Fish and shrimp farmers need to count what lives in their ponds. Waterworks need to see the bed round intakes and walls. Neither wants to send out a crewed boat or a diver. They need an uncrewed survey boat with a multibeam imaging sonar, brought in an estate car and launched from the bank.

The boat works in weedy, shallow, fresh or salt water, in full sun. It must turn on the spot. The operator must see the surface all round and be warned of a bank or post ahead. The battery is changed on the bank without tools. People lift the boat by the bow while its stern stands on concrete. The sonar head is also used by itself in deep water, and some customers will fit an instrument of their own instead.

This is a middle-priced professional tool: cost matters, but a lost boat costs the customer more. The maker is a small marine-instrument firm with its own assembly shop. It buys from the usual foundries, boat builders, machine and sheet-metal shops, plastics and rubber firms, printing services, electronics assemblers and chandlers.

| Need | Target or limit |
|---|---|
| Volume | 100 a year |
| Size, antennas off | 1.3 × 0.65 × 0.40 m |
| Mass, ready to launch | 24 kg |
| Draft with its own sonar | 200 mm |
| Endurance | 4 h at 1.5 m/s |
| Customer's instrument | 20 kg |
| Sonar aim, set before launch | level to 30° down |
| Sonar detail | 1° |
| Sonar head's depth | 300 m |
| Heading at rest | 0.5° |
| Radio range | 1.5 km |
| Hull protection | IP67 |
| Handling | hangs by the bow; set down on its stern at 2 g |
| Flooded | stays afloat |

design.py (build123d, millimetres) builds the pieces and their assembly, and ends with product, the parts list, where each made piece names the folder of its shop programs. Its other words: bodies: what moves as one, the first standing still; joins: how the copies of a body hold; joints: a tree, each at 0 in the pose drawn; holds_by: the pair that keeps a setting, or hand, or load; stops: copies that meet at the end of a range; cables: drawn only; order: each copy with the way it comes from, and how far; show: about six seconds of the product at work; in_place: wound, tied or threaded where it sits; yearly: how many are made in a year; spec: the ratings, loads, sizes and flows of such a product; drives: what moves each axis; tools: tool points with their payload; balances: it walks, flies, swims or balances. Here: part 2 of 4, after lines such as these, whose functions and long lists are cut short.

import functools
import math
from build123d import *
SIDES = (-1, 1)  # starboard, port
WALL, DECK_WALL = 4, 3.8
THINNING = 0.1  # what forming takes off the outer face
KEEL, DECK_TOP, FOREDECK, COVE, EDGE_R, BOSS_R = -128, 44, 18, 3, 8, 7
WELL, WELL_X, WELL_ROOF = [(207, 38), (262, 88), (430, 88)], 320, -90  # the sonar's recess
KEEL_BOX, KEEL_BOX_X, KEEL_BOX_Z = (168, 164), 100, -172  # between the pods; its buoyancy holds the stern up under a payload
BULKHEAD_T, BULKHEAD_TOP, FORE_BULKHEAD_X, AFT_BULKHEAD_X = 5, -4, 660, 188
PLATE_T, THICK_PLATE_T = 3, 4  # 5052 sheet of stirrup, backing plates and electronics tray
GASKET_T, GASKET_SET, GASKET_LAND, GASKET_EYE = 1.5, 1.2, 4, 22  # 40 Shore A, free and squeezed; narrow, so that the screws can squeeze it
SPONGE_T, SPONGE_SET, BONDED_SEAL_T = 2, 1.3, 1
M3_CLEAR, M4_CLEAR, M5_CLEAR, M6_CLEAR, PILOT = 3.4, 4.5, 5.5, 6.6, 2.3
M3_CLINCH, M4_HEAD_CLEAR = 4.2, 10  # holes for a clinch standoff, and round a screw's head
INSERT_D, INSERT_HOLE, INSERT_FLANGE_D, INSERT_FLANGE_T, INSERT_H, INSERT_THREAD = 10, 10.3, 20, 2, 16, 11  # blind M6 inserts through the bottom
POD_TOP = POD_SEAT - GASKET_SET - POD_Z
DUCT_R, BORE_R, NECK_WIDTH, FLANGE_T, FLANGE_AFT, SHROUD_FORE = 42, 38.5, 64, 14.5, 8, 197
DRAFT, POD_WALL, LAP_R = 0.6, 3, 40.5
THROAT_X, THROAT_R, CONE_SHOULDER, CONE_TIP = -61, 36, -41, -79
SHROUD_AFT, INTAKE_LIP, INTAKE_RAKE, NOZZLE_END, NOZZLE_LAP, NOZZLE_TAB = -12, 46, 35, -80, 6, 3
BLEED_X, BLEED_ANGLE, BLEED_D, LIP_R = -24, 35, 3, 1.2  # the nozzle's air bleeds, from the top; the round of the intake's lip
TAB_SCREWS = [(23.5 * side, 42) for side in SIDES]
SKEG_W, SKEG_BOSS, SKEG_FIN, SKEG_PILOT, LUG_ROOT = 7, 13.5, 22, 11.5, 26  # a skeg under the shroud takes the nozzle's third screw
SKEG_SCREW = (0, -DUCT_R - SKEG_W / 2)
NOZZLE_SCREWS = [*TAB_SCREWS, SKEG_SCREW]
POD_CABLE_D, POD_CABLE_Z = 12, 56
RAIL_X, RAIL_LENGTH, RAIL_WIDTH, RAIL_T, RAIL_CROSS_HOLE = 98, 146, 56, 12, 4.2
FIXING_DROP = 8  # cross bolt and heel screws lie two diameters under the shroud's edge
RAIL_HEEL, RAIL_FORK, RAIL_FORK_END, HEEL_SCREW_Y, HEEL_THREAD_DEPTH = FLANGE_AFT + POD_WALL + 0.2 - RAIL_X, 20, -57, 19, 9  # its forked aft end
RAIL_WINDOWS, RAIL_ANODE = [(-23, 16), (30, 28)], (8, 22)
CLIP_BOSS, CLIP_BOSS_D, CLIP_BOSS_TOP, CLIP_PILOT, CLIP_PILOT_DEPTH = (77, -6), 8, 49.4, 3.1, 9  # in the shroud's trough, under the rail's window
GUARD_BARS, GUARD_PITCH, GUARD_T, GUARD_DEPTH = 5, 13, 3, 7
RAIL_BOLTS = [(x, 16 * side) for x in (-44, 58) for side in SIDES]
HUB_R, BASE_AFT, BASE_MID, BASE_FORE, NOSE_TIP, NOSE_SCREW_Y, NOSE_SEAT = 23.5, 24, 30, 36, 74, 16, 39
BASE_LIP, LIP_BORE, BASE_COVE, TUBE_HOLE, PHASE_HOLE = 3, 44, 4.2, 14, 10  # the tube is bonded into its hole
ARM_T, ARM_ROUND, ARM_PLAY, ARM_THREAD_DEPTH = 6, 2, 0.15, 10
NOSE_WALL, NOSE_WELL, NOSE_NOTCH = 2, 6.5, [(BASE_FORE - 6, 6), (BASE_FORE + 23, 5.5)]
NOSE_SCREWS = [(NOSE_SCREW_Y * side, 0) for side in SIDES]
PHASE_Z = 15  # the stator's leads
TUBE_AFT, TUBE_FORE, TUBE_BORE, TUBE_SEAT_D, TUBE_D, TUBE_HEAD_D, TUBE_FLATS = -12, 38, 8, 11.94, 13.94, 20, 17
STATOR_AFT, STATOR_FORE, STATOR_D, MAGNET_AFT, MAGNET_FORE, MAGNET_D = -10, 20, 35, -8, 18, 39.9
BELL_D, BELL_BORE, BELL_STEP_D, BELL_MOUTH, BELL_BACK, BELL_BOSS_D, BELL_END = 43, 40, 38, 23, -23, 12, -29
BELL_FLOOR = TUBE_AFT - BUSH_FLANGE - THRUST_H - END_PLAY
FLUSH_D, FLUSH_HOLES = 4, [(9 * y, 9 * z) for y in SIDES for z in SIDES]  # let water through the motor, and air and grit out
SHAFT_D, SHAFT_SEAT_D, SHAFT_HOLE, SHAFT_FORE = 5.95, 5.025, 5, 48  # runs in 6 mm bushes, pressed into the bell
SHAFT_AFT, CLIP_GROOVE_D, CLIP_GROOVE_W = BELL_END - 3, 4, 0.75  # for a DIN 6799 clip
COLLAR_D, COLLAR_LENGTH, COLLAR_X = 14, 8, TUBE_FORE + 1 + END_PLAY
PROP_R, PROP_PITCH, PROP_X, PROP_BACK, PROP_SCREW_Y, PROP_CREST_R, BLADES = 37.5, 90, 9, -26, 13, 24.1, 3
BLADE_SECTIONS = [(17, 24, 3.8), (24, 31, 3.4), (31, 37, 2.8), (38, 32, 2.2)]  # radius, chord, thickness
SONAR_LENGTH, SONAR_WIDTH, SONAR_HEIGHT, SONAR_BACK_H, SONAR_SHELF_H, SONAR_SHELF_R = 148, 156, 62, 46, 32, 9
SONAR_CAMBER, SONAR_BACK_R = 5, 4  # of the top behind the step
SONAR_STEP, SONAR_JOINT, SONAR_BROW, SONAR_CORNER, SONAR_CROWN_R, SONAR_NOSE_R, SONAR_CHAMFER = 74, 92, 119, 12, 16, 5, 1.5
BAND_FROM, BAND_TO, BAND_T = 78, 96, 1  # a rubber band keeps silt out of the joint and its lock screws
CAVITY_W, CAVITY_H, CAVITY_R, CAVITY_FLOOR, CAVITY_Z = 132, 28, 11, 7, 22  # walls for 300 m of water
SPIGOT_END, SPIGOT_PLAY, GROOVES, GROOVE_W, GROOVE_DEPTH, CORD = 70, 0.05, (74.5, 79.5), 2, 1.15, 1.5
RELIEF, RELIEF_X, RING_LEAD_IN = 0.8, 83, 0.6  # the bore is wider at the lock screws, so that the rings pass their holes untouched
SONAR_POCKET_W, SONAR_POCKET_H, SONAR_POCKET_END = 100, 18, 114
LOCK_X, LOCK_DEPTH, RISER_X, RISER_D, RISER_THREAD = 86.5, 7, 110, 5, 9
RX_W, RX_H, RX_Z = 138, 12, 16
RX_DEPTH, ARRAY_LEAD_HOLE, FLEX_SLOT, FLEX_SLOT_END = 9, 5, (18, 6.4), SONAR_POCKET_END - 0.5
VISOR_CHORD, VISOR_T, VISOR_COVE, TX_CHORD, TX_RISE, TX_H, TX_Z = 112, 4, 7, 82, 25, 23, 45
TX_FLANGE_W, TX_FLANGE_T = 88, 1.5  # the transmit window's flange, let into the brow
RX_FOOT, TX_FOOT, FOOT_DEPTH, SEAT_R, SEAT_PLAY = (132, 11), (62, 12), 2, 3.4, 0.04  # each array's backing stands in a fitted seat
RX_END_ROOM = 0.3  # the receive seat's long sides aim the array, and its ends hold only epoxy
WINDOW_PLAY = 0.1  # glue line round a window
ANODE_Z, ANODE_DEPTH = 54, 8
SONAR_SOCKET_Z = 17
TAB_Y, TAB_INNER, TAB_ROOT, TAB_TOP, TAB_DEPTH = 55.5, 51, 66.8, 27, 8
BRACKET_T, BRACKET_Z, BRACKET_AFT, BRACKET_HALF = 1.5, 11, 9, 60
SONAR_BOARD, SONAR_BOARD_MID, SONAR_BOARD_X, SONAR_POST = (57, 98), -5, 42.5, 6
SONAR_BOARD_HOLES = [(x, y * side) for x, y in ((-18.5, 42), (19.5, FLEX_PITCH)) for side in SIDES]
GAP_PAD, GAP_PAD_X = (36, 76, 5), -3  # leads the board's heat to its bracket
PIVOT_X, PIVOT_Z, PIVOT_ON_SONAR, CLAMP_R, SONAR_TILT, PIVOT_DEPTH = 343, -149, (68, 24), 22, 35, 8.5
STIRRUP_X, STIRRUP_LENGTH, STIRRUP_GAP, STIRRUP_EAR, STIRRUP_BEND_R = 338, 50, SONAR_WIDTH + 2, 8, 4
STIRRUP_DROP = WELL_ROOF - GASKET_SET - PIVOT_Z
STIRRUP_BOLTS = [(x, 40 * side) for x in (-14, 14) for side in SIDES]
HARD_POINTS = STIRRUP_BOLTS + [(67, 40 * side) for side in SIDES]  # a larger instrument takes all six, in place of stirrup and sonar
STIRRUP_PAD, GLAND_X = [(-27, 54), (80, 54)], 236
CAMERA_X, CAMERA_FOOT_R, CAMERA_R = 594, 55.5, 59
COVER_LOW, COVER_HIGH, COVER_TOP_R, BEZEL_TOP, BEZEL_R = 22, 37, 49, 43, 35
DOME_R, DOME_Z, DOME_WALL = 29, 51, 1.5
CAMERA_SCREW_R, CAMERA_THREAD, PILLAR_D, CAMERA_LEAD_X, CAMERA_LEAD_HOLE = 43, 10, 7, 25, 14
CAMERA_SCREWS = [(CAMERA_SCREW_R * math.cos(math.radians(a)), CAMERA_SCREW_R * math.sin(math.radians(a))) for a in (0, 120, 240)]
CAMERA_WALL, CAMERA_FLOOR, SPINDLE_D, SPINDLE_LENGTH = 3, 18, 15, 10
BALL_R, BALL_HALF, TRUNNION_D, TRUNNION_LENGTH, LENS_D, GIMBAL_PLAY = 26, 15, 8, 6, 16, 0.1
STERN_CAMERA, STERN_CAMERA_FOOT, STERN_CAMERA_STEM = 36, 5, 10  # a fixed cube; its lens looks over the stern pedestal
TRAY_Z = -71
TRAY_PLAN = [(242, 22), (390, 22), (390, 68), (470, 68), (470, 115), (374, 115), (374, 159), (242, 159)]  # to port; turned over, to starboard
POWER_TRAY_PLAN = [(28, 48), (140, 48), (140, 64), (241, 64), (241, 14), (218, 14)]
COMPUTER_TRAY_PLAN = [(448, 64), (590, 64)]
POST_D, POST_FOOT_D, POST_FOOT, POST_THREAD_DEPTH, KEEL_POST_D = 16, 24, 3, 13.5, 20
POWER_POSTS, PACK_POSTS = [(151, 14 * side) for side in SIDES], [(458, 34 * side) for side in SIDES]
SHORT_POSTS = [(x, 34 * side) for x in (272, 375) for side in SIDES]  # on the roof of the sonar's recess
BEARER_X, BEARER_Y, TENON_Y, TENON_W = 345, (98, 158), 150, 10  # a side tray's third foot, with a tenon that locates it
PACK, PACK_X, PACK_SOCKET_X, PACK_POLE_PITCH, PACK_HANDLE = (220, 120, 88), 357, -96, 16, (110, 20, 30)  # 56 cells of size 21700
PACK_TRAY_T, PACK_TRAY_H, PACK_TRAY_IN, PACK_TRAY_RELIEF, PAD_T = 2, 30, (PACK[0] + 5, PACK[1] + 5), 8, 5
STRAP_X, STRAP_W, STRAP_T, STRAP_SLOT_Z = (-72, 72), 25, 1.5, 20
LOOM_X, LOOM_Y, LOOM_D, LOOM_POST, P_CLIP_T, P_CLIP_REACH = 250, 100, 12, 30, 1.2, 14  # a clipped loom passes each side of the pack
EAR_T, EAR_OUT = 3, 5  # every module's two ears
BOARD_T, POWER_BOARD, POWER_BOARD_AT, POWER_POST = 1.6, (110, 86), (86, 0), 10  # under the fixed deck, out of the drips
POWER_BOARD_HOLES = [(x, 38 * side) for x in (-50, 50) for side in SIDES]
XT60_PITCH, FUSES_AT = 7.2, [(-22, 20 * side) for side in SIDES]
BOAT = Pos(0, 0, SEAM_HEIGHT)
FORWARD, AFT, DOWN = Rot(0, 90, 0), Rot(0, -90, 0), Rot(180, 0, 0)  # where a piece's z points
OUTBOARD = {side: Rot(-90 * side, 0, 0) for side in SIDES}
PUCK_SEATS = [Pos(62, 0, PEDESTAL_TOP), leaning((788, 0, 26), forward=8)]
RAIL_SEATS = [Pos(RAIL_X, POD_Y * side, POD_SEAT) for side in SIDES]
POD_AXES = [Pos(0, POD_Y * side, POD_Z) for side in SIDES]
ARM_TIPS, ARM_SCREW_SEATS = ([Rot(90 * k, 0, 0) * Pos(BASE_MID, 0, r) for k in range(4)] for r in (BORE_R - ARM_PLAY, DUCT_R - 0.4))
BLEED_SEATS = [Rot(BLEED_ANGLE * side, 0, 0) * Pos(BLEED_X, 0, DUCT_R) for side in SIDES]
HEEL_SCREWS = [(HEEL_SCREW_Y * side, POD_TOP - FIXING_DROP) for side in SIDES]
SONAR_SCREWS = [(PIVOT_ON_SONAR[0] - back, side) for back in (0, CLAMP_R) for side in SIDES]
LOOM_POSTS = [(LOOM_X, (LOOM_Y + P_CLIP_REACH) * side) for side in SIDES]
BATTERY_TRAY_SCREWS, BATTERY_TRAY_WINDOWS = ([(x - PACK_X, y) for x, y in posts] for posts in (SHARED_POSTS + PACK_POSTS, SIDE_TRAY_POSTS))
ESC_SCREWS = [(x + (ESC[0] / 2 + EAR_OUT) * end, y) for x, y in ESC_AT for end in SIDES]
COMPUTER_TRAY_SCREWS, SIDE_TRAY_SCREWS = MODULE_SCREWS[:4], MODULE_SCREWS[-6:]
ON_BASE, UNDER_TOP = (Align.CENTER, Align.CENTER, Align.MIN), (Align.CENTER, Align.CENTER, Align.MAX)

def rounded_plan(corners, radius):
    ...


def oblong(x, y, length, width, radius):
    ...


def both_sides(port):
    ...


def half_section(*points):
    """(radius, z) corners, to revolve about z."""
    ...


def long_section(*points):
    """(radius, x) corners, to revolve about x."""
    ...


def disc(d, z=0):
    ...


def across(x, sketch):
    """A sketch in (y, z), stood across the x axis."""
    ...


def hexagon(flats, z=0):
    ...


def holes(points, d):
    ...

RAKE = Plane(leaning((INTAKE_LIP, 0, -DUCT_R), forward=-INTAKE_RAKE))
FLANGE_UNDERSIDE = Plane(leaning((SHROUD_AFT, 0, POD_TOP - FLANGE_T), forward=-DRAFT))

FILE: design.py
def drafted(r, length):
    return r + length * math.tan(math.radians(DRAFT))


def rail_plan(aft, fore, outset, radius):
    """The rail's outline about its middle: it narrows toward the bow as the shroud does."""
    return rounded_plan(both_sides([(x, drafted(RAIL_WIDTH / 2 + outset, -x)) for x in (aft, fore)]), radius)


def shroud_passage():
    """What is cored from astern: the water's way, with a shoulder for the stator base, and the room over it."""
    lap, throat, pockets = SHROUD_AFT + NOZZLE_LAP + 0.3, BORE_R - 0.7, shroud_pockets()
    with BuildPart() as passage:
        revolve(long_section(
            (0, SHROUD_AFT), (drafted(LAP_R, NOZZLE_LAP), SHROUD_AFT), (LAP_R, lap), (drafted(BORE_R, BASE_FORE - lap), lap),
            (BORE_R, BASE_FORE), (throat, BASE_FORE), (drafted(throat, BASE_FORE - SHROUD_FORE), SHROUD_FORE), (0, SHROUD_FORE)), Axis.X)
        split(bisect_by=RAKE)
        with BuildSketch(Plane.YZ.offset(SHROUD_AFT)) as room:
            Rectangle(NECK_WIDTH - 2 * POD_WALL, POD_TOP - FLANGE_T - POD_WALL, align=(Align.CENTER, Align.MIN))
            Circle(DUCT_R, mode=Mode.SUBTRACT)
            fillet(room.vertices(), 1.5)
        extrude(amount=FLANGE_AFT - SHROUD_AFT, taper=DRAFT)
        with Locations(Pos(SHROUD_AFT, 0, POD_CABLE_Z) * FORWARD):
            Cone(POD_CABLE_D / 2 + 0.5, POD_CABLE_D / 2 + 0.1, FLANGE_AFT - SHROUD_AFT + POD_WALL + 1, align=ON_BASE)
        with Locations(Pos(SHROUD_AFT, *SKEG_SCREW) * FORWARD):
            Cone(PILOT / 2 + 0.1, PILOT / 2 - 0.1, SKEG_PILOT, align=ON_BASE)
        add(pockets, mode=Mode.SUBTRACT)
    return passage.part


def shroud_pockets():
    """What is cored from above: the trough for rail and cable, and ribbed pockets in the flange; two ribs flank the cross bolt."""
    half = RAIL_WIDTH / 2 + 0.3
    ribs = [FLANGE_AFT + 2, 38, 66, RAIL_X - 4.7, RAIL_X + 4.7, 132, 162, SHROUD_FORE - 4]
    with BuildPart() as pockets:
        for aft, fore in zip(ribs, ribs[1:]):
            for side in SIDES:
                extrude(Pos(0, 0, POD_TOP) * DOWN * oblong((aft + fore) / 2, (half + DUCT_R) / 2 * side, fore - aft - 2, DUCT_R - half - 2 * POD_WALL, 0.4), FLANGE_T, taper=1)
        split(bisect_by=FLANGE_UNDERSIDE.offset(POD_WALL))
        extrude(Pos(RAIL_X, 0, POD_TOP) * DOWN * rail_plan(FLANGE_AFT + POD_WALL - RAIL_X, SHROUD_FORE - POD_WALL - RAIL_X, 0.3, 2), POD_TOP - 24, taper=1)
        split(bisect_by=RAKE.offset(POD_WALL))
        extrude(across(SHROUD_AFT, disc(2 * DUCT_R - 2.4)), SHROUD_FORE, taper=DRAFT, mode=Mode.SUBTRACT)
        with Locations((*CLIP_BOSS, CLIP_BOSS_TOP)):  # boss for the connector's clip
            Cone(CLIP_BOSS_D / 2 + 0.25, CLIP_BOSS_D / 2, 14, align=UNDER_TOP, mode=Mode.SUBTRACT)
            Cone(CLIP_PILOT / 2 - 0.1, CLIP_PILOT / 2, CLIP_PILOT_DEPTH, align=UNDER_TOP)
    return pockets.part


def phase_way():
    with BuildPart() as way:
        extrude(Pos(0, 0, DUCT_R) * DOWN * oblong(55, 0, 17, 15, 3), 7, taper=3)  # passes the motor's plug
    return way.part


def shroud_moulding():
    length = SHROUD_FORE - SHROUD_AFT
    passage, pockets, way = shroud_passage(), shroud_pockets(), phase_way()
    with BuildPart() as flange:
        extrude(Pos(0, 0, POD_TOP - FLANGE_T) * oblong((FLANGE_AFT + SHROUD_FORE) / 2, 0, SHROUD_FORE - FLANGE_AFT, 2 * DUCT_R + 0.3, 4), FLANGE_T, taper=1)
        extrude(Pos(0, 0, POD_TOP - FLANGE_T) * oblong(0, 0, 40, POD_CABLE_D + 1 + 2 * POD_WALL, 1), FLANGE_T, taper=1)  # cable boss
        fillet(flange.edges().filter_by(Axis.X).group_by(Axis.Z)[-1].filter_by_position(Axis.X, -20, FLANGE_AFT), 7)
        split(bisect_by=Plane.YZ.offset(SHROUD_AFT))
        split(bisect_by=FLANGE_UNDERSIDE)
    with BuildPart() as guard:  # bars across the intake shed weed and keep fingers out; a tie stiffens them
        extrude(across(INTAKE_LIP + (DUCT_R + GUARD_T) / math.tan(math.radians(INTAKE_RAKE)), oblong(0, 0, 2 * DUCT_R, GUARD_T + 0.4, 1)), -2 * GUARD_DEPTH, taper=1.5)
        split(bisect_by=RAKE)
        for k in range(GUARD_BARS):
            extrude(RAKE * oblong(length / 2, GUARD_PITCH * (k - GUARD_BARS // 2), length, GUARD_T, 1), GUARD_DEPTH, taper=2)
        extrude(across(SHROUD_AFT, disc(2 * BORE_R + 3)), length, taper=DRAFT, mode=Mode.INTERSECT)
    with BuildPart() as skeg:  # a screw boss, and a fin ahead of it that sheds weed
        extrude(across(SHROUD_AFT + SKEG_BOSS, oblong(0, -DUCT_R, POD_WALL, 2 * SKEG_W - 1, 1)), SKEG_FIN, taper=1)
        split(bisect_by=Plane((SHROUD_AFT + SKEG_BOSS, 0, 0.5 - DUCT_R - SKEG_W), z_dir=(-SKEG_W - 1, 0, SKEG_FIN)))
        extrude(across(SHROUD_AFT, oblong(0, -DUCT_R, SKEG_W, 2 * SKEG_W, 3)), SKEG_BOSS, taper=DRAFT)
    with BuildPart() as shroud:
        with BuildSketch(Plane.YZ.offset(SHROUD_AFT)) as section:
            Circle(DUCT_R)
            Rectangle(NECK_WIDTH, POD_TOP, align=(Align.CENTER, Align.MIN))
            fillet(section.vertices().filter_by_position(Axis.Y, 10, DUCT_R), 8)
        extrude(amount=length, taper=DRAFT)
        split(bisect_by=FLANGE_UNDERSIDE, keep=Keep.BOTTOM)
        add(flange.part)
        split(bisect_by=RAKE)
        fillet(shroud.faces().filter_by(RAKE)[0].edges().filter_by_position(Axis.Z, -DUCT_R - 1, DUCT_R - 10), LIP_R)
        add(skeg.part)
        for room in (passage, pockets, way):
            add(room, mode=Mode.SUBTRACT)
        add(guard.part)
        with Locations([Pos(SHROUD_AFT, y, z) * FORWARD for y, z in TAB_SCREWS]):  # screw bosses
            Cone(3, 3.25, FLANGE_AFT - SHROUD_AFT, align=ON_BASE)
            Cone(PILOT / 2 + 0.1, PILOT / 2 - 0.1, FLANGE_AFT - SHROUD_AFT, align=ON_BASE, mode=Mode.SUBTRACT)
    return shroud.part


def make_shroud():
    moulding = shroud_moulding()
    with BuildPart() as shroud:
        add(moulding)
        with Locations(ARM_SCREW_SEATS):
            Cone(M3_CLEAR / 2, 3.6, 1.9, align=UNDER_TOP, mode=Mode.SUBTRACT)
            Cylinder(M3_CLEAR / 2, 6, align=UNDER_TOP, mode=Mode.SUBTRACT)
        extrude(Plane.XZ * holes([(RAIL_X, POD_TOP - FIXING_DROP)], RAIL_CROSS_HOLE), DUCT_R + 1, both=True, mode=Mode.SUBTRACT)
        extrude(across(FLANGE_AFT, holes(HEEL_SCREWS, M4_CLEAR)), POD_WALL + 1, mode=Mode.SUBTRACT)
    return shroud.part


def nozzle_moulding():
    waist, cone_base, lap, end = (SHROUD_AFT + NOZZLE_END) / 2, BELL_END - 2, SHROUD_AFT + NOZZLE_LAP, NOZZLE_END + 1
    sweep_back = (THROAT_X - CONE_SHOULDER) / (THROAT_R - HUB_R)
    with BuildPart() as vane:
        for r in (HUB_R - 1, THROAT_R + 1.2):
            with BuildSketch(Plane((CONE_SHOULDER + (r - HUB_R) * sweep_back, 0, r))):
                Ellipse(6.5, 1.2)
        loft()
    with BuildPart() as nozzle:
        extrude(across(SHROUD_AFT, oblong(0, 38, NECK_WIDTH - 2, 28, 6)), -NOZZLE_TAB)
        with BuildSketch(Plane.YZ.offset(SHROUD_AFT)) as lug:  # behind the skeg
            tip = 0.2 - DUCT_R - SKEG_W
            Polygon((-LUG_ROOT / 2, -BORE_R), (-SKEG_W / 2, tip), (SKEG_W / 2, tip), (LUG_ROOT / 2, -BORE_R), align=None)
            fillet(lug.vertices().group_by(Axis.Y)[0], 4)
        extrude(amount=-NOZZLE_TAB)
        extrude(across(SHROUD_AFT, disc(2 * LAP_R)), -NOZZLE_TAB, mode=Mode.SUBTRACT)
        extrude(across(SHROUD_AFT, holes([(0, POD_CABLE_Z)], POD_CABLE_D + 4)), -NOZZLE_TAB, mode=Mode.SUBTRACT)
        extrude(across(SHROUD_AFT, holes(NOZZLE_SCREWS, M3_CLEAR)), -NOZZLE_TAB, mode=Mode.SUBTRACT)
        with BuildSketch():  # foil section, with a spigot into the shroud
            with BuildLine():
                inner = Polyline((SHROUD_AFT, DUCT_R), (SHROUD_AFT, LAP_R - 0.1), (lap - 0.4, LAP_R - 0.2), (lap, LAP_R - 0.6), (lap, BORE_R + 0.3), (THROAT_X, THROAT_R), (end, drafted(THROAT_R, THROAT_X - end)))
                outer = ThreePointArc(inner @ 0, (waist, DUCT_R - 1.2), (end, DUCT_R - 3.7))
                ThreePointArc(inner @ 1, (NOZZLE_END, THROAT_R + 1.25), outer @ 1)
            make_face()
        revolve(axis=Axis.X)
        with BuildSketch():  # tail cone
            with BuildLine():
                outer = RadiusArc((CONE_TIP, 4), (CONE_SHOULDER, HUB_R), 52)
                inner = RadiusArc((CONE_TIP + POD_WALL, 2.6), (CONE_SHOULDER, HUB_R - POD_WALL), 52 - POD_WALL)
                Polyline(outer @ 1, (cone_base, HUB_R - 0.2), (cone_base, HUB_R - POD_WALL + 0.2), inner @ 1)
                Polyline(outer @ 0, (CONE_TIP, 0), (CONE_TIP + POD_WALL, 0), inner @ 0)
            make_face()
        revolve(axis=Axis.X)
        add([Rot(45 + 90 * k, 0, 0) * vane.part for k in range(4)])
    return nozzle.part


def make_nozzle():
    moulding = nozzle_moulding()
    with BuildPart() as nozzle:
        add(moulding)
        with Locations(BLEED_SEATS):
            Hole(BLEED_D / 2, DUCT_R - THROAT_R)
    return nozzle.part


def stator_base_outline():
    with BuildSketch() as outline:
        for angle in (0, 90):  # four arms
            Rectangle(2 * BORE_R, ARM_T, rotation=angle)
        Circle(BORE_R - ARM_PLAY, mode=Mode.INTERSECT)
        Circle(HUB_R)
        fillet(outline.vertices().filter_by(lambda v: math.hypot(v.X, v.Y) < HUB_R + 1), BASE_COVE)
    return outline.sketch


def tube_head_seat():
    return oblong(0, 0, TUBE_HEAD_D + 1, TUBE_FLATS + 0.1, BASE_COVE)


def make_stator_base():
    outline, head_seat = stator_base_outline(), tube_head_seat()
    with BuildPart() as base:
        extrude(across(BASE_AFT, outline), BASE_FORE - BASE_AFT)
        fillet(base.edges().group_by(Axis.X)[-1], ARM_ROUND)
        extrude(across(BASE_AFT, disc(2 * HUB_R) - disc(LIP_BORE)), -BASE_LIP)  # laps the bell as a labyrinth
        extrude(across(BASE_MID, head_seat), BASE_FORE, mode=Mode.SUBTRACT)
        for points, d in (([(0, 0)], TUBE_HOLE), ([(0, PHASE_Z)], PHASE_HOLE), (NOSE_SCREWS, 3)):  # M3
            extrude(across(BASE_AFT, holes(points, d)), BASE_FORE, mode=Mode.SUBTRACT)
        with Locations(ARM_TIPS):
            Hole(1.5, ARM_THREAD_DEPTH)  # M3
            Hole(1.25, ARM_THREAD_DEPTH + 1.5)
    return base.part


def nose_body(wall):
    """The cone with a well for each screw, or with wall the room inside it."""
    length = NOSE_TIP - BASE_FORE - wall
    wells = [oblong((NOSE_SCREW_Y + 8) * side, 0, 16 + NOSE_WELL + 2 * wall, NOSE_WELL + 2 * wall, 3 + wall) for side in SIDES]
    with BuildPart() as body:
        with BuildSketch(Plane.XZ):
            with Locations((BASE_FORE, 0)):
                Ellipse(length, HUB_R - wall)
                Rectangle(length - 0.3, HUB_R, align=(Align.MIN, Align.MIN), mode=Mode.INTERSECT)
        revolve(axis=Axis.X)
        for well in wells:
            extrude(across(BASE_FORE if wall else NOSE_SEAT, well), length, taper=-1, mode=Mode.SUBTRACT)
    return body.part


def make_nose_cone():
    outside, inside, notch = nose_body(0), nose_body(NOSE_WALL), rounded_plan(both_sides(NOSE_NOTCH), 3)
    ribs = [oblong(TUBE_HEAD_D / 2 * side, 0, 3.6, 1.4, 0.4) for side in SIDES]
    with BuildPart() as nose:
        add(outside)
        add(inside, mode=Mode.SUBTRACT)
        for rib in ribs:  # they hold the bearing tube's head against the thrust
            extrude(across(TUBE_FORE, rib), NOSE_TIP - TUBE_FORE, taper=-DRAFT)
        add(outside, mode=Mode.INTERSECT)
        extrude(notch, HUB_R + 1, mode=Mode.SUBTRACT)  # way for the phases
        extrude(across(BASE_FORE, holes(NOSE_SCREWS, M3_CLEAR)), NOSE_SEAT - BASE_FORE, mode=Mode.SUBTRACT)
    return nose.part


def make_bearing_tube():
    with BuildPart() as tube:
        for d, x in ((TUBE_SEAT_D, TUBE_AFT), (TUBE_D, STATOR_FORE), (TUBE_HEAD_D, BASE_MID)):
            extrude(across(x, disc(d)), TUBE_FORE - x)
        extrude(across(TUBE_AFT, disc(TUBE_BORE)), TUBE_FORE - TUBE_AFT, mode=Mode.SUBTRACT)  # H7, for two flanged bushes 6 x 8
        chamfer(tube.edges().group_by(Axis.X)[0] + tube.edges().group_by(Axis.X)[-1], 0.4)
        Box(4 * TUBE_FORE, 2 * TUBE_HEAD_D, TUBE_FLATS, mode=Mode.INTERSECT)  # two flats take the motor's torque
    return tube.part


def make_stator():
    r = STATOR_D / 2
    with BuildPart() as stator:
        revolve(long_section((6, STATOR_AFT), (r - 2, STATOR_AFT), (r, STATOR_AFT + 2), (r, STATOR_FORE), (6, STATOR_FORE)), Axis.X)
        with BuildSketch(Plane.YZ.offset(STATOR_AFT)):  # gaps between its twelve teeth
            with PolarLocations(r, 12):
                Rectangle(2, 1.5)
        extrude(amount=STATOR_FORE - STATOR_AFT, mode=Mode.SUBTRACT)
    return stator.part


def make_rotor_bell():
    with BuildPart() as bell:
        extrude(across(BELL_BACK, disc(BELL_D)), BELL_MOUTH - BELL_BACK)
        chamfer(bell.edges().group_by(Axis.X)[0], 0.5)
        extrude(across(BELL_END, disc(BELL_BOSS_D)), BELL_BACK - BELL_END)
        chamfer(bell.edges().group_by(Axis.X)[0], 0.5)
        r = BELL_BORE / 2
        revolve(long_section((0, BELL_FLOOR), (BELL_STEP_D / 2, BELL_FLOOR), (BELL_STEP_D / 2, MAGNET_AFT), (r, MAGNET_AFT), (r, BELL_MOUTH - 0.4), (r + 0.4, BELL_MOUTH), (0, BELL_MOUTH)), Axis.X, mode=Mode.SUBTRACT)
        extrude(across(BELL_END, disc(SHAFT_HOLE)), 20, mode=Mode.SUBTRACT)
        extrude(across(BELL_BACK, holes([(PROP_SCREW_Y * side, 0) for side in SIDES], 3)), 10, mode=Mode.SUBTRACT)  # M3
        extrude(across(BELL_BACK, holes(FLUSH_HOLES, FLUSH_D)), 10, mode=Mode.SUBTRACT)
    return bell.part


def make_shaft():
    with BuildPart() as shaft:
        extrude(across(BELL_FLOOR, disc(SHAFT_D)), SHAFT_FORE - BELL_FLOOR)
        extrude(across(SHAFT_AFT, disc(SHAFT_SEAT_D)), BELL_FLOOR - SHAFT_AFT)
        chamfer(shaft.edges().group_by(Axis.X)[0] + shaft.edges().group_by(Axis.X)[-1], 0.5)
        extrude(across(BELL_END, disc(SHAFT_D) - disc(CLIP_GROOVE_D)), -CLIP_GROOVE_W, mode=Mode.SUBTRACT)
    return shaft.part


def make_shaft_collar():
    with BuildPart() as collar:
        extrude(across(0, disc(COLLAR_D)), COLLAR_LENGTH)
        extrude(across(0, disc(6)), COLLAR_LENGTH, mode=Mode.SUBTRACT)
        chamfer(collar.edges().filter_by(GeomType.CIRCLE), 0.4)
        extrude(holes([(COLLAR_LENGTH / 2, 0)], 3), COLLAR_D, mode=Mode.SUBTRACT)  # M3 set screw
    return collar.part


def blade_angle(r):
    """From the axis to a blade's chord."""
    return 90 - math.degrees(math.atan(PROP_PITCH / (2 * math.pi * r)))


def make_left_propeller():
    bore = BELL_D / 2 + 0.1
    with BuildPart() as blade:
        for r, chord, thickness in BLADE_SECTIONS:
            with BuildSketch(Plane.XY.offset(r)):
                with Locations((PROP_X, 0)):
                    Ellipse(chord / 2, thickness / 2, rotation=blade_angle(r))
        loft()
        extrude(across(PROP_BACK, disc(2 * PROP_R)), 50, mode=Mode.INTERSECT)
    with BuildPart() as propeller:
        revolve(long_section((0, PROP_BACK), (HUB_R, PROP_BACK), (PROP_CREST_R, PROP_X), (PROP_CREST_R - 0.2, STATOR_FORE), (0, STATOR_FORE)), Axis.X)  # drafted both ways
        add([Rot(360 / BLADES * k, 0, 0) * blade.part for k in range(BLADES)])
        revolve(long_section((0, BELL_BACK), (bore, BELL_BACK), (drafted(bore, STATOR_FORE - BELL_BACK), STATOR_FORE), (0, STATOR_FORE)), Axis.X, mode=Mode.SUBTRACT)  # fits over the bell
        extrude(across(PROP_BACK, disc(BELL_BOSS_D + 0.1)), 10, mode=Mode.SUBTRACT)
        extrude(across(PROP_BACK, holes([(PROP_SCREW_Y * side, 0) for side in SIDES], M3_CLEAR)), 10, mode=Mode.SUBTRACT)
        extrude(across(PROP_BACK, holes(FLUSH_HOLES, FLUSH_D)), 10, mode=Mode.SUBTRACT)
    return propeller.part


def make_right_propeller():
    left = make_left_propeller()
    with BuildPart() as propeller:
        mirror(left, Plane.XZ)
        extrude(across(PROP_BACK, holes([(0, PROP_SCREW_Y)], 5)), 1, mode=Mode.SUBTRACT)  # a dimple tells the two hands apart
    return propeller.part

def make_pod_rail():
    outline, fork = rail_plan(RAIL_HEEL, RAIL_LENGTH / 2, 0, 3), oblong(RAIL_HEEL, 0, 2 * (RAIL_FORK_END - RAIL_HEEL), RAIL_FORK, 4)
    windows = [oblong(x, 0, length, RAIL_WIDTH - 26, 7) for x, length in RAIL_WINDOWS]
    with BuildPart() as rail:
        with BuildSketch():
            add(outline)
            add(fork, mode=Mode.SUBTRACT)  # round the cable's boot
            add(windows, mode=Mode.SUBTRACT)
        extrude(amount=RAIL_T)
        extrude(holes(RAIL_BOLTS, M6_CLEAR), RAIL_T, mode=Mode.SUBTRACT)
        extrude(holes([RAIL_ANODE], 4), RAIL_T, mode=Mode.SUBTRACT)  # M4
        extrude(Plane.XZ * holes([(0, RAIL_T - FIXING_DROP)], RAIL_CROSS_HOLE), RAIL_WIDTH, both=True, mode=Mode.SUBTRACT)
        with Locations([Pos(RAIL_HEEL, y, RAIL_T - FIXING_DROP) * AFT for y, _ in HEEL_SCREWS]):
            Hole(2, HEEL_THREAD_DEPTH)  # M4
            Hole(1.65, HEEL_THREAD_DEPTH + 1.5)
    return rail.part


def eyed_gasket(bolts):
    """An eye round the neck of each of four inserts, on a narrow frame."""
    (aft, _), (fore, half) = min(bolts), max(bolts)
    with BuildPart() as gasket:
        with BuildSketch():
            with Locations(((aft + fore) / 2, 0)):
                Rectangle(fore - aft + GASKET_LAND, 2 * half + GASKET_LAND)
                Rectangle(fore - aft - GASKET_LAND, 2 * half - GASKET_LAND, mode=Mode.SUBTRACT)
            with Locations(*bolts):
                Circle(GASKET_EYE / 2)
                Circle(INSERT_HOLE / 2, mode=Mode.SUBTRACT)
        extrude(amount=GASKET_T)
    return gasket.part


def make_rail_gasket():
    return eyed_gasket(RAIL_BOLTS)


def pod_plate_outline():
    (aft, _), (fore, half) = min(RAIL_BOLTS), max(RAIL_BOLTS)
    return oblong((aft + fore) / 2, 0, fore - aft + INSERT_FLANGE_D + 1, 2 * half + INSERT_FLANGE_D + 1, INSERT_FLANGE_D / 2)


def make_pod_plate():
    """Bonded inside the hull, it backs a rail's four inserts."""
    with BuildPart() as plate:
        extrude(pod_plate_outline(), THICK_PLATE_T)
        extrude(holes(RAIL_BOLTS, INSERT_HOLE), THICK_PLATE_T, mode=Mode.SUBTRACT)
    return plate.part


# ---- Sonar

def sonar_outline(height, crown, inset=0):
    with BuildSketch() as outline:
        with Locations((0, height / 2)):
            Rectangle(SONAR_WIDTH - 2 * inset, height - 2 * inset)
        fillet(outline.vertices().group_by(Axis.Y)[0], SONAR_CORNER - inset)
        fillet(outline.vertices().group_by(Axis.Y)[-1], crown - inset)
    return outline.sketch


def back_outline():
    half, eaves = SONAR_WIDTH / 2, SONAR_BACK_H - SONAR_CAMBER
    with BuildSketch() as outline:
        with BuildLine():
            Polyline((-half, eaves), (-half, 0), (half, 0), (half, eaves))
            ThreePointArc((half, eaves), (0, SONAR_BACK_H), (-half, eaves))
        make_face()
        fillet(outline.vertices().group_by(Axis.Y)[0], SONAR_CORNER)
        fillet(outline.vertices().group_by(Axis.Y)[-1], SONAR_BACK_R)
    return outline.sketch


def flex_slot():
    return oblong(0, RX_Z, *FLEX_SLOT, FLEX_SLOT[1] / 2 - 0.1)


def cavity_outline(inset=0):
    return oblong(0, CAVITY_Z, CAVITY_W - 2 * inset, CAVITY_H - 2 * inset, CAVITY_R - inset)


def pocket_outline():
    return oblong(0, CAVITY_Z, SONAR_POCKET_W, SONAR_POCKET_H, 7)


def receive_outline(inset=0):
    return oblong(0, RX_Z, RX_W - 2 * inset, RX_H - 2 * inset, 4 - inset)


def seat_outline(z, width, height, inset):
    return oblong(0, z, width - 2 * inset, height - 2 * inset, SEAT_R - inset)


def receive_foot(inset=0):
    return seat_outline(RX_Z, *RX_FOOT, inset)


def receive_seat():
    length, height = RX_FOOT
    return seat_outline(RX_Z, length + 2 * RX_END_ROOM, height, 0)


def transmit_outline(inset=0):
    return seat_outline(TX_Z, TX_FLANGE_W, TX_H, inset)


def transmit_foot(inset=0):
    return seat_outline(TX_Z, *TX_FOOT, inset)


def fan(inset=0, chord=TX_CHORD):
    """The plan of the transmit array: a segment of a circle that stands in the recess of the housing's brow."""
    r = (chord**2 / 4 + TX_RISE**2) / (2 * TX_RISE)
    with BuildSketch() as segment:
        with Locations((TX_RISE - r, 0)):
            Circle(r - inset)
        split(bisect_by=Plane.YZ.offset(-TX_FLANGE_T))
    return segment.sketch


def visor_plan():
    """The brow from above, drawn past the housing's sides, and the visor that blends out of it."""
    visor = fan(0, VISOR_CHORD)
    with BuildSketch() as plan:
        with Locations((SONAR_BROW, 0)):
            Rectangle(SONAR_BROW - BAND_TO, SONAR_WIDTH + 10, align=(Align.MAX, Align.CENTER))
            add(visor)
        fillet(plan.vertices().filter_by(lambda v: math.isclose(abs(v.Y), VISOR_CHORD / 2, abs_tol=0.1)), VISOR_COVE)
    return plan.sketch


def make_sonar_rear_housing():
    with BuildPart() as housing:
        extrude(across(0, back_outline()), SONAR_STEP)
        chamfer(housing.edges().group_by(Axis.X)[0], SONAR_CHAMFER)
        extrude(across(SONAR_STEP, sonar_outline(SONAR_HEIGHT, SONAR_CROWN_R)), BAND_FROM - SONAR_STEP)
        extrude(across(BAND_FROM, sonar_outline(SONAR_HEIGHT, SONAR_CROWN_R, BAND_T)), SONAR_JOINT - BAND_FROM)
        extrude(across(CAVITY_FLOOR, cavity_outline()), SONAR_JOINT, mode=Mode.SUBTRACT)
        extrude(across(RELIEF_X, cavity_outline(-RELIEF)), SONAR_JOINT, mode=Mode.SUBTRACT)
        step = housing.faces().filter_by(Plane.YZ).filter_by_position(Axis.X, RELIEF_X - 0.1, RELIEF_X + 0.1)[0]
        chamfer(step.inner_wires()[0].edges() + housing.faces().sort_by(Axis.X)[-1].inner_wires()[0].edges(), RING_LEAD_IN)
        extrude(across(0, holes([(0, SONAR_SOCKET_Z)], 12)), CAVITY_FLOOR, mode=Mode.SUBTRACT)  # M12 x 1 socket
        with Locations([Pos(x, SONAR_WIDTH / 2 * side, PIVOT_ON_SONAR[1]) * OUTBOARD[side] for x, side in SONAR_SCREWS]):
            Hole(2.5, PIVOT_DEPTH)  # M5
            Hole(2.1, PIVOT_DEPTH + 1.3)
        with Locations([Pos(LOCK_X, (SONAR_WIDTH / 2 - BAND_T) * side, CAVITY_Z) * OUTBOARD[side] for side in SIDES]):
            Hole(M3_CLEAR / 2, 15)
            Cone(M3_CLEAR / 2, 3.4, 1.7, align=UNDER_TOP, mode=Mode.SUBTRACT)
        with Locations(Pos(SONAR_STEP, 0, ANODE_Z) * AFT):
            Hole(2, ANODE_DEPTH)  # M4
            Hole(1.65, ANODE_DEPTH + 2)
    return housing.part


def make_sonar_front_housing():
    plan = visor_plan()
    with BuildPart() as brow:
        extrude(plan, SONAR_HEIGHT)
        chamfer(brow.edges().group_by(Axis.Z)[-1].filter_by_position(Axis.X, SONAR_BROW - 0.1, SONAR_LENGTH), SONAR_CHAMFER)
        extrude(across(BAND_TO, sonar_outline(SONAR_HEIGHT, SONAR_CROWN_R)), SONAR_LENGTH, mode=Mode.INTERSECT)
        with Locations((SONAR_BROW, 0, SONAR_HEIGHT - VISOR_T)):
            Box(SONAR_LENGTH, SONAR_WIDTH, SONAR_HEIGHT, align=(Align.MIN, Align.CENTER, Align.MAX), mode=Mode.SUBTRACT)
    with BuildPart() as housing:
        extrude(across(SPIGOT_END, cavity_outline(SPIGOT_PLAY)), SONAR_JOINT - SPIGOT_END)
        chamfer(housing.edges().group_by(Axis.X)[0], 0.8)
        for x in GROOVES:
            extrude(across(x, cavity_outline(-1) - cavity_outline(SPIGOT_PLAY + GROOVE_DEPTH)), GROOVE_W / 2, both=True, mode=Mode.SUBTRACT)
        extrude(across(SONAR_JOINT, cavity_outline(2 * SPIGOT_PLAY - RELIEF)), RELIEF_X + 0.5 - SONAR_JOINT)  # land for the lock screws
        extrude(across(SONAR_JOINT, sonar_outline(SONAR_HEIGHT, SONAR_CROWN_R, BAND_T)), BAND_TO - SONAR_JOINT)
        add(brow.part)
        extrude(across(SONAR_BROW, sonar_outline(SONAR_SHELF_H, SONAR_SHELF_R)), SONAR_LENGTH - SONAR_BROW)
        fillet(housing.edges().group_by(Axis.X)[-1], SONAR_NOSE_R)
        extrude(across(SPIGOT_END, pocket_outline()), SONAR_POCKET_END - SPIGOT_END, mode=Mode.SUBTRACT)
        extrude(across(SONAR_LENGTH, receive_outline()), -RX_DEPTH, mode=Mode.SUBTRACT)
        extrude(across(SONAR_LENGTH - RX_DEPTH, receive_seat()), -FOOT_DEPTH, mode=Mode.SUBTRACT)
        extrude(across(SONAR_BROW, transmit_outline()), -TX_FLANGE_T, mode=Mode.SUBTRACT)
        extrude(across(SONAR_BROW - TX_FLANGE_T, transmit_foot()), -FOOT_DEPTH, mode=Mode.SUBTRACT)
        extrude(across(FLEX_SLOT_END, flex_slot()), SONAR_LENGTH, mode=Mode.SUBTRACT)
        extrude(across(RISER_X - 5, holes([(0, TX_Z)], ARRAY_LEAD_HOLE)), SONAR_LENGTH, mode=Mode.SUBTRACT)
        with Locations(Pos(RISER_X, 0, 0) * DOWN):  # way up to the transmit array, and M6 leak-test port
            Hole(RISER_D / 2, TX_Z + 5)
            Hole(3, RISER_THREAD)
        with Locations([Pos(LOCK_X, (CAVITY_W / 2 - SPIGOT_PLAY) * side, CAVITY_Z) * OUTBOARD[side] for side in SIDES]):
            Hole(1.5, LOCK_DEPTH)  # M3
            Hole(1.25, LOCK_DEPTH + 1.5)
        with Locations([Pos(SPIGOT_END, TAB_Y * side, CAVITY_Z) * AFT for side in SIDES]):
            Hole(1.5, TAB_DEPTH)  # M3
            Hole(1.25, TAB_DEPTH + 1.5)
    return housing.part


def make_sonar_ring():
    path = cavity_outline(SPIGOT_PLAY + GROOVE_DEPTH - CORD / 2).wire()
    with BuildPart() as ring:
        with BuildSketch(Plane(path @ 0, z_dir=path % 0)):
            Circle(CORD / 2)
        sweep(path=path)
    return ring.part


def make_joint_band():
    with BuildPart() as band:
        extrude(across(BAND_FROM, sonar_outline(SONAR_HEIGHT, SONAR_CROWN_R) - sonar_outline(SONAR_HEIGHT, SONAR_CROWN_R, BAND_T)), BAND_TO - BAND_FROM)
    return band.part


def make_receive_array():
    with BuildPart() as array:
        extrude(across(0, oblong(0, RX_Z, RX_W - 8, RX_H - 3, 1)), 5)
        extrude(across(0, receive_foot(SEAT_PLAY)), -FOOT_DEPTH)
    return array.part


def make_receive_window():
    array = make_receive_array()
    with BuildPart() as window:
        extrude(across(0, receive_outline(WINDOW_PLAY)), RX_DEPTH - 2)
        extrude(across(0, oblong(0, RX_Z, RX_W - 6, 4, 1.5)), RX_DEPTH - 0.5)
        fillet(window.edges().group_by(Axis.X)[-1], 0.5)
        add(array, mode=Mode.SUBTRACT)
    return window.part


def make_transmit_array():
    with BuildPart() as array:
        extrude(Pos(0, 0, TX_Z) * fan(4), TX_H / 2 - 3, both=True)
        extrude(across(-TX_FLANGE_T, transmit_foot(SEAT_PLAY)), -FOOT_DEPTH)
    return array.part


def make_transmit_window():
    """A boot over the array, with a flange that is let into the brow."""
    array = make_transmit_array()
    with BuildPart() as window:
        extrude(Pos(0, 0, TX_Z) * fan(2), TX_H / 2 - 0.5, both=True)
        fillet(window.edges().filter_by(GeomType.CIRCLE), 1)
        extrude(across(0, transmit_outline(WINDOW_PLAY)), -TX_FLANGE_T)
        add(array, mode=Mode.SUBTRACT)
    return window.part


def make_board_bracket():
    with BuildPart() as bracket:
        with BuildSketch(Plane.XZ) as angle:
            knee_x, knee_z, top = SPIGOT_END - BRACKET_T, BRACKET_Z + BRACKET_T, TAB_TOP
            Polygon((BRACKET_AFT, BRACKET_Z), (SPIGOT_END, BRACKET_Z), (SPIGOT_END, top), (knee_x, top), (knee_x, knee_z), (BRACKET_AFT, knee_z), align=None)
            fillet(angle.vertices().sort_by_distance((knee_x, knee_z))[0], BRACKET_T)
            fillet(angle.vertices().sort_by_distance((SPIGOT_END, BRACKET_Z))[0], 2 * BRACKET_T)
        extrude(amount=BRACKET_HALF, both=True)
        extrude(oblong(SPIGOT_END, 0, 2 * (SPIGOT_END - TAB_ROOT), 2 * TAB_INNER, BRACKET_T), SONAR_BACK_H, mode=Mode.SUBTRACT)  # leaves two tabs
        extrude(across(SPIGOT_END, holes([(TAB_Y * side, CAVITY_Z) for side in SIDES], M3_CLEAR)), -BRACKET_T, mode=Mode.SUBTRACT)
        extrude(Pos(SONAR_BOARD_X, 0) * holes(SONAR_BOARD_HOLES, M3_CLINCH), SONAR_BACK_H, mode=Mode.SUBTRACT)
    return bracket.part


def make_sonar_board():
    with BuildPart() as board:
        extrude(oblong(SONAR_BOARD_MID, 0, *SONAR_BOARD, 2), BOARD_T)
        extrude(holes(SONAR_BOARD_HOLES, 3.2), BOARD_T, mode=Mode.SUBTRACT)
    return board.part


def make_gap_pad():
    with BuildPart() as mat:
        Box(*GAP_PAD)
    return mat.part


def stirrup_leg():
    """One leg in (x, z) from the stirrup's seat, with the pivot hole and the clamp screw's slot."""
    pivot, half = Vector(PIVOT_X - STIRRUP_X, -STIRRUP_DROP), STIRRUP_LENGTH / 2
    foot = pivot.Y - STIRRUP_EAR
    with BuildSketch() as leg:
        Polygon((half, 0), (-half, 0), (-half, -20), (pivot.X - CLAMP_R - STIRRUP_EAR + 1, foot), (pivot.X + STIRRUP_EAR - 1, foot), (half, -20), align=None)
        fillet(leg.vertices().group_by(Axis.Y)[0], STIRRUP_EAR)
        with Locations(pivot):
            Circle(2.6, mode=Mode.SUBTRACT)
        SlotArc(Edge.make_circle(CLAMP_R, Plane(pivot), 180 - SONAR_TILT, 180), M5_CLEAR, mode=Mode.SUBTRACT)
    return leg.sketch


def make_stirrup():
    drop = STIRRUP_DROP + STIRRUP_EAR
    with BuildPart() as stirrup:
        with BuildSketch(Plane.YZ):
            with Locations((0, -drop)):
                RectangleRounded(STIRRUP_GAP + 2 * PLATE_T, 2 * drop, STIRRUP_BEND_R + PLATE_T)
                RectangleRounded(STIRRUP_GAP, 2 * (drop - PLATE_T), STIRRUP_BEND_R, mode=Mode.SUBTRACT)
        extrude(amount=STIRRUP_LENGTH, both=True)
        extrude(Plane.XZ * stirrup_leg(), STIRRUP_GAP, both=True, mode=Mode.INTERSECT)
        extrude(holes(STIRRUP_BOLTS, M6_CLEAR), -PLATE_T, mode=Mode.SUBTRACT)
    return stirrup.part


def make_stirrup_gasket():
    return eyed_gasket(STIRRUP_BOLTS)


def make_stirrup_plate():
    """Bonded on the roof of the sonar's recess, it backs the six hard points."""
    with BuildPart() as plate:
        extrude(rounded_plan(both_sides(STIRRUP_PAD), 12), THICK_PLATE_T)
        extrude(holes(HARD_POINTS, INSERT_HOLE), THICK_PLATE_T, mode=Mode.SUBTRACT)
        extrude(Pos(-STIRRUP_X, 0) * holes(SHORT_POSTS[2:], POST_FOOT_D + 1), THICK_PLATE_T, mode=Mode.SUBTRACT)
    return plate.part


# ---- Camera

def make_camera_base():
    """Holds the unit's electronics and its pan motor."""
    with BuildPart() as base:
        with BuildSketch(Plane.XZ):
            with BuildLine():
                side = RadiusArc((CAMERA_R, COVER_LOW), (CAMERA_FOOT_R, SPONGE_SET), 70)
                Polyline(side @ 0, (CAMERA_R - CAMERA_WALL, COVER_LOW), (CAMERA_R - CAMERA_WALL, CAMERA_FLOOR), (0, CAMERA_FLOOR), (0, SPONGE_SET), side @ 1)
            make_face()
        revolve()
        extrude(holes(CAMERA_SCREWS, PILLAR_D), SPONGE_SET)  # its feet set the gasket's squeeze
        extrude(holes(CAMERA_SCREWS, 3), CAMERA_THREAD, mode=Mode.SUBTRACT)  # M3
        extrude(disc(SPINDLE_D + GIMBAL_PLAY, CAMERA_FLOOR), -SPINDLE_LENGTH, mode=Mode.SUBTRACT)
    return base.part


def make_camera_gasket():
    with BuildPart() as gasket:
        extrude(disc(2 * (CAMERA_SCREW_R + 2 * GASKET_LAND)), SPONGE_T)
        Hole(CAMERA_SCREW_R - 2 * GASKET_LAND)
        extrude(holes(CAMERA_SCREWS, PILLAR_D + 0.4), SPONGE_T, mode=Mode.SUBTRACT)
    return gasket.part


def camera_hoop(top, foot, radius):
    """A bulged ring of the camera's case, between two corners (radius, z)."""
    with BuildPart() as hoop:
        with BuildSketch(Plane.XZ):
            with BuildLine():
                RadiusArc(top, foot, radius)
                Polyline(top, (top[0] - CAMERA_WALL, top[1]), (foot[0] - CAMERA_WALL, foot[1]), foot)
            make_face()
        revolve()
    return hoop.part


def make_camera_cover():
    return camera_hoop((COVER_TOP_R, COVER_HIGH), (CAMERA_R, COVER_LOW), 60)


def make_camera_bezel():
    return camera_hoop((BEZEL_R, BEZEL_TOP), (COVER_TOP_R, COVER_HIGH), 24)


def make_dome():
    """Smoked polycarbonate, which the lens looks through."""
    with BuildPart() as dome:
        with BuildSketch(Plane.XZ):
            with BuildLine():
                outer = CenterArc((0, DOME_Z), DOME_R, 0, 90)
                inner = CenterArc((0, DOME_Z), DOME_R - DOME_WALL, 0, 90)
                Polyline(outer @ 0, (DOME_R, BEZEL_TOP + 5), (BEZEL_R, BEZEL_TOP), (DOME_R - DOME_WALL, BEZEL_TOP), inner @ 0)
                Line(outer @ 1, inner @ 1)
            make_face()
        revolve()
    return dome.part


def make_pan_yoke():
    """The unit's turntable, with the tilt motor in one of its two cheeks."""
    table = CAMERA_FLOOR + GIMBAL_PLAY
    with BuildPart() as yoke:
        with BuildSketch(Plane.XZ):
            with BuildLine():
                crown = CenterArc((0, DOME_Z), BALL_R, 0, 90)
                Polyline(crown @ 0, (BALL_R, table), (0, table), crown @ 1)
            make_face()
        revolve()
        extrude(disc(SPINDLE_D, table), -SPINDLE_LENGTH - GIMBAL_PLAY)
        with Locations(Pos(0, 0, DOME_Z) * OUTBOARD[1]):
            Cylinder(BALL_R + 1, 2 * (BALL_HALF + GIMBAL_PLAY), mode=Mode.SUBTRACT)
            Cylinder((TRUNNION_D + GIMBAL_PLAY) / 2, 2 * (BALL_HALF + TRUNNION_LENGTH) + 1, mode=Mode.SUBTRACT)
    return yoke.part


def make_lens_ball():
    with BuildPart() as ball:
        Sphere(BALL_R, rotation=(90, 0, 180))
        Box(2 * BALL_R + 2, 2 * BALL_HALF, 2 * BALL_R + 2, mode=Mode.INTERSECT)
        Cylinder(TRUNNION_D / 2, 2 * (BALL_HALF + TRUNNION_LENGTH), rotation=(90, 0, 0))
        extrude(across(BALL_R, disc(LENS_D)), -4, taper=30, mode=Mode.SUBTRACT)  # lens
    return ball.part


def make_stern_camera():
    """A bought sealed unit that looks astern; its lead leaves by the threaded stem."""
    half = STERN_CAMERA / 2
    eye = STERN_CAMERA_FOOT + half
    with BuildPart() as camera:
        extrude(across(-half, oblong(0, eye, STERN_CAMERA, STERN_CAMERA, 5)), STERN_CAMERA)
        extrude(across(-half, holes([(0, eye)], 20)), -4)  # lens
        fillet(camera.edges().group_by(Axis.X)[0], 2)
        extrude(disc(22), eye)
        extrude(disc(12), -STERN_CAMERA_STEM)
    return camera.part


# ---- Inside

def post_thread(height):
    return min(POST_THREAD_DEPTH, height - 4.5)


def make_post(height):
    with BuildPart() as post:
        extrude(disc(POST_FOOT_D), POST_FOOT)
        extrude(disc(POST_D), height)
        chamfer(post.edges().group_by(Axis.Z)[-1], 0.5)
        with Locations((0, 0, height)):
            Hole(2, post_thread(height))  # M4
            Hole(1.65, post_thread(height) + 2)
    return post.part


def make_keel_post():
    height = TRAY_Z - KEEL_BOX_Z - WALL
    with BuildPart() as post:
        extrude(disc(KEEL_POST_D), height)
        with Locations((0, 0, height)):
            Hole(2, POST_THREAD_DEPTH)  # M4
            Hole(1.65, POST_THREAD_DEPTH + 2)
    return post.part


def make_tall_post():
    return make_post(TRAY_Z - KEEL - WALL)


def make_short_post():
    return make_post(TRAY_Z - WELL_ROOF - WALL)


def make_electronics_tray():
    with BuildPart() as tray:
        extrude(rounded_plan(TRAY_PLAN, 8), PLATE_T)
        extrude(holes([(x, y) for x, y in SHORT_POSTS + LOOM_POSTS if y > 0], M4_CLEAR), PLATE_T, mode=Mode.SUBTRACT)
        extrude(holes(SIDE_TRAY_SCREWS, 3), PLATE_T, mode=Mode.SUBTRACT)  # M3
        extrude(oblong(BEARER_X + BULKHEAD_T / 2, TENON_Y, BULKHEAD_T + 1, TENON_W + 1, 0.5), PLATE_T, mode=Mode.SUBTRACT)  # takes the bearer's tenon
    return tray.part


def make_computer_tray():
    with BuildPart() as tray:
        extrude(rounded_plan(both_sides(COMPUTER_TRAY_PLAN), 8), PLATE_T)
        extrude(holes(PACK_POSTS, M4_CLEAR), PLATE_T, mode=Mode.SUBTRACT)
        extrude(holes(COMPUTER_TRAY_SCREWS, 3), PLATE_T, mode=Mode.SUBTRACT)  # M3
    return tray.part


def make_power_tray():
    """Carries the power board, and is the speed controllers' cooling plate."""
    with BuildPart() as tray:
        extrude(rounded_plan(both_sides(POWER_TRAY_PLAN), 5), PLATE_T)
        extrude(holes(POWER_POSTS, M4_CLEAR), PLATE_T, mode=Mode.SUBTRACT)
        extrude(holes(ESC_SCREWS, 3), PLATE_T, mode=Mode.SUBTRACT)  # M3
        extrude(Pos(*POWER_BOARD_AT) * holes(POWER_BOARD_HOLES, M3_CLINCH), PLATE_T, mode=Mode.SUBTRACT)
    return tray.part


def make_power_board():
    with BuildPart() as board:
        extrude(oblong(0, 0, *POWER_BOARD, 3), BOARD_T)
        extrude(holes(POWER_BOARD_HOLES, 3.2), BOARD_T, mode=Mode.SUBTRACT)
        extrude(holes(FUSES_AT, 2.4), BOARD_T, mode=Mode.SUBTRACT)  # the fuse holders' pegs
    return board.part


def make_battery_tray():
    length, width = PACK_TRAY_IN
    t = PACK_TRAY_T
    with BuildPart() as tray:
        for plane, span, run in ((Plane.XZ, length, width), (Plane.YZ, width, length)):  # two channels that cross, with open corners
            with BuildSketch(plane):
                with Locations((0, PACK_TRAY_H)):
                    RectangleRounded(span + 2 * t, 2 * PACK_TRAY_H, 2 * t)
                    RectangleRounded(span, 2 * (PACK_TRAY_H - t), t, mode=Mode.SUBTRACT)
                    Rectangle(2 * span, PACK_TRAY_H, align=(Align.CENTER, Align.MIN), mode=Mode.SUBTRACT)
            extrude(amount=run / 2 - PACK_TRAY_RELIEF, both=True)
        for x in STRAP_X:
            extrude(Plane.XZ * oblong(x, STRAP_SLOT_Z, STRAP_W + 3, 4, 1), width, both=True, mode=Mode.SUBTRACT)
        extrude(holes(BATTERY_TRAY_SCREWS, M4_CLEAR), t, mode=Mode.SUBTRACT)
        extrude(holes(BATTERY_TRAY_WINDOWS, M4_HEAD_CLEAR), t, mode=Mode.SUBTRACT)
    return tray.part


def make_battery_pad():
    with BuildPart() as mat:
        extrude(oblong(0, 0, PACK_TRAY_IN[0] - 6, PACK_TRAY_IN[1] - 6, 12), PAD_T)
        extrude(holes(BATTERY_TRAY_SCREWS + BATTERY_TRAY_WINDOWS, M4_HEAD_CLEAR), PAD_T, mode=Mode.SUBTRACT)
    return mat.part


def make_battery_pack():
    length, width, height = PACK_HANDLE
    with BuildPart() as pack:
        Box(*PACK, align=ON_BASE)
        fillet(pack.edges(), 4)
        with BuildSketch(Plane.XZ):  # carrying handle
            with Locations((0, PACK[2])):
                RectangleRounded(length, 2 * height, 14)
                RectangleRounded(length - 12, 2 * height - 12, 8, mode=Mode.SUBTRACT)
        extrude(amount=width / 2, both=True)
        with Locations((PACK_SOCKET_X, 0, PACK[2])):  # AS150U socket
            Box(14, 2 * PACK_POLE_PITCH, 8)
    return pack.part


def make_battery_strap():
    half, foot, top = PACK[1] / 2, STRAP_SLOT_Z + 2, PACK_TRAY_T + PAD_T + PACK[2]
    flange, t = PACK_TRAY_IN[1] / 2 + PACK_TRAY_T, STRAP_T
    port = [(half, top), (half, foot - t), (flange + t, foot - t), (flange + t, PACK_TRAY_H + t), (half + t, PACK_TRAY_H + t), (half + t, top + t)]
    with BuildPart() as strap:
        with BuildSketch(Plane.YZ) as run:
            Polygon(*port, *[(-y, z) for y, z in reversed(port)], align=None)
            fillet(run.vertices().group_by(Axis.Y)[-2], 4)
            fillet(run.vertices().group_by(Axis.Y)[-1], 4 + t)
            with Locations(*(((flange + half + t) / 2 * side, (foot + PACK_TRAY_H) / 2) for side in SIDES)):  # loops round the tray's rim
                Rectangle(flange - half - t, PACK_TRAY_H - foot, mode=Mode.SUBTRACT)
        extrude(amount=STRAP_W / 2, both=True)
    return strap.part


def socket_spot(length, count, k):
    return (k - (count - 1) / 2) * (length - 4) / count


def make_module(length, width, height, sockets):
    """A bought electronics unit: a ribbed case on two ears, with a row of keyed sockets on top."""
    with BuildPart() as unit:
        extrude(oblong(0, 0, length, width, 4), height - 3)
        chamfer(unit.edges().group_by(Axis.Z)[-1], 1)
        with Locations(*((0, y * side, height - 3) for y in range(10, int(width / 2) - 2, 4) for side in SIDES)):
            Box(length - 10, 2, 3, mode=Mode.SUBTRACT)
        extrude(oblong(0, 0, length + 4 * EAR_OUT - 1, 14, 4), EAR_T)
        extrude(holes([((length / 2 + EAR_OUT) * end, 0) for end in SIDES], M3_CLEAR), EAR_T, mode=Mode.SUBTRACT)
        with Locations(*((socket_spot(length, sockets, k), 0, height) for k in range(sockets))):
            Box(6.5, 12, 3, align=UNDER_TOP)
    return unit.part


def make_sonar_socket():
    with BuildPart() as socket:
        extrude(hexagon(17), 4)
        extrude(disc(12, -CAVITY_FLOOR), CAVITY_FLOOR + 14)
    return socket.part


def make_sonar_plug():
    with BuildPart() as plug:
        extrude(disc(17), 25)
        fillet(plug.edges().group_by(Axis.Z)[-1], 3)
        with Locations(Pos(0, 0, 18) * OUTBOARD[-1]):  # vulcanised boot
            Cone(5.5, 4, 22, align=ON_BASE)
        extrude(disc(12), 10.5, mode=Mode.SUBTRACT)
    return plug.part


# ---- Standard parts

def make_screw(d, length, head_d, head_h, crown=0.3):
    """A cap, button or pan head screw."""
    with BuildPart() as screw:
        extrude(disc(head_d), head_h)
        fillet(screw.edges().group_by(Axis.Z)[-1], crown)
        extrude(disc(d), -length)
        chamfer(screw.edges().group_by(Axis.Z)[0], 0.12 * d)
        extrude(hexagon(0.62 * d, head_h), -0.55 * head_h, mode=Mode.SUBTRACT)
    return screw.part


def make_button_screw(d, length):
    return make_screw(d, length, min(1.9 * d, 10.5), 0.55 * d, 0.5 * d)


def make_tapping_screw(length, d=2.9):
    with BuildPart() as screw:
        revolve(half_section((0, -length), (0.1 * d, -length), (d / 2, 0.8 * d - length), (d / 2, 0), (0.95 * d, 0), (0.95 * d, 0.48 * d), (0.62 * d, 0.83 * d), (0, 0.83 * d)))
        with Locations((0, 0, 0.83 * d)):  # cross recess
            Box(3, 0.7, 2.6, mode=Mode.SUBTRACT)
            Box(0.7, 3, 2.6, mode=Mode.SUBTRACT)
    return screw.part


def make_countersunk_screw(length):
    with BuildPart() as screw:
        revolve(half_section((0, -length), (1.2, -length), (1.5, 0.3 - length), (1.5, -1.86), (3.36, 0), (0, 0)))
        extrude(hexagon(2), -1.3, mode=Mode.SUBTRACT)
    return screw.part


def make_set_screw():
    with BuildPart() as screw:
        extrude(disc(3), -4)
        chamfer(screw.edges().group_by(Axis.Z)[0], 0.36)
        extrude(hexagon(1.5), -1.5, mode=Mode.SUBTRACT)
    return screw.part


def make_nut(d, flats, height, with_insert=0):
    with BuildPart() as nut:
        extrude(hexagon(flats), height)
        if with_insert:
            extrude(disc(0.9 * flats), with_insert)
        Hole(d / 2)
    return nut.part


def make_ring(bore, outside, height):
    """A washer, a bearing's ring or a magnet."""
    with BuildPart() as ring:
        extrude(disc(outside), height)
        if bore:
            Hole(bore / 2)
    return ring.part


def make_o_ring(bore, cord):
    with BuildPart() as ring:
        Torus((bore + cord) / 2, cord / 2)
    return ring.part


def make_e_clip():
    with BuildPart() as clip:
        with BuildSketch():
            Circle(4.5)
            Circle(CLIP_GROOVE_D / 2, mode=Mode.SUBTRACT)
            Rectangle(5, 3.3, align=(Align.MIN, Align.CENTER), mode=Mode.SUBTRACT)
        extrude(amount=0.7)
    return clip.part


def make_loom_standoff():
    with BuildPart() as standoff:
        extrude(disc(8.26), LOOM_POST)
        chamfer(standoff.edges().filter_by(GeomType.CIRCLE), 0.56)
        extrude(Rot(0, 0, 30) * hexagon(7), LOOM_POST, mode=Mode.INTERSECT)
        for z in (0, LOOM_POST - 10):
            extrude(disc(4, z), 10, mode=Mode.SUBTRACT)
    return standoff.part


def make_p_clip():
    r = LOOM_D / 2 + P_CLIP_T
    with BuildPart() as clip:
        with BuildSketch(Plane.XZ):
            Rectangle(P_CLIP_REACH + 5, 2 * P_CLIP_T, align=(Align.MIN, Align.MIN))
            with Locations((0, r)):
                Circle(r)
                Circle(LOOM_D / 2, mode=Mode.SUBTRACT)
        extrude(amount=5, both=True)
        extrude(holes([(P_CLIP_REACH, 0)], 4.4), r, mode=Mode.SUBTRACT)
    return clip.part


def make_flanged_bush():
    with BuildPart() as bush:
        revolve(half_section((3, 1), (3, -7), (3.5, -7), (4, -6.5), (4, 0), (6, 0), (6, 1)))
    return bush.part


# ---- Assembly

PODS = [BOAT * axis for axis in POD_AXES]
RAILS = [BOAT * rail for rail in RAIL_SEATS]
PUCKS = [BOAT * puck * Pos(0, 0, -THINNING) for puck in PUCK_SEATS]
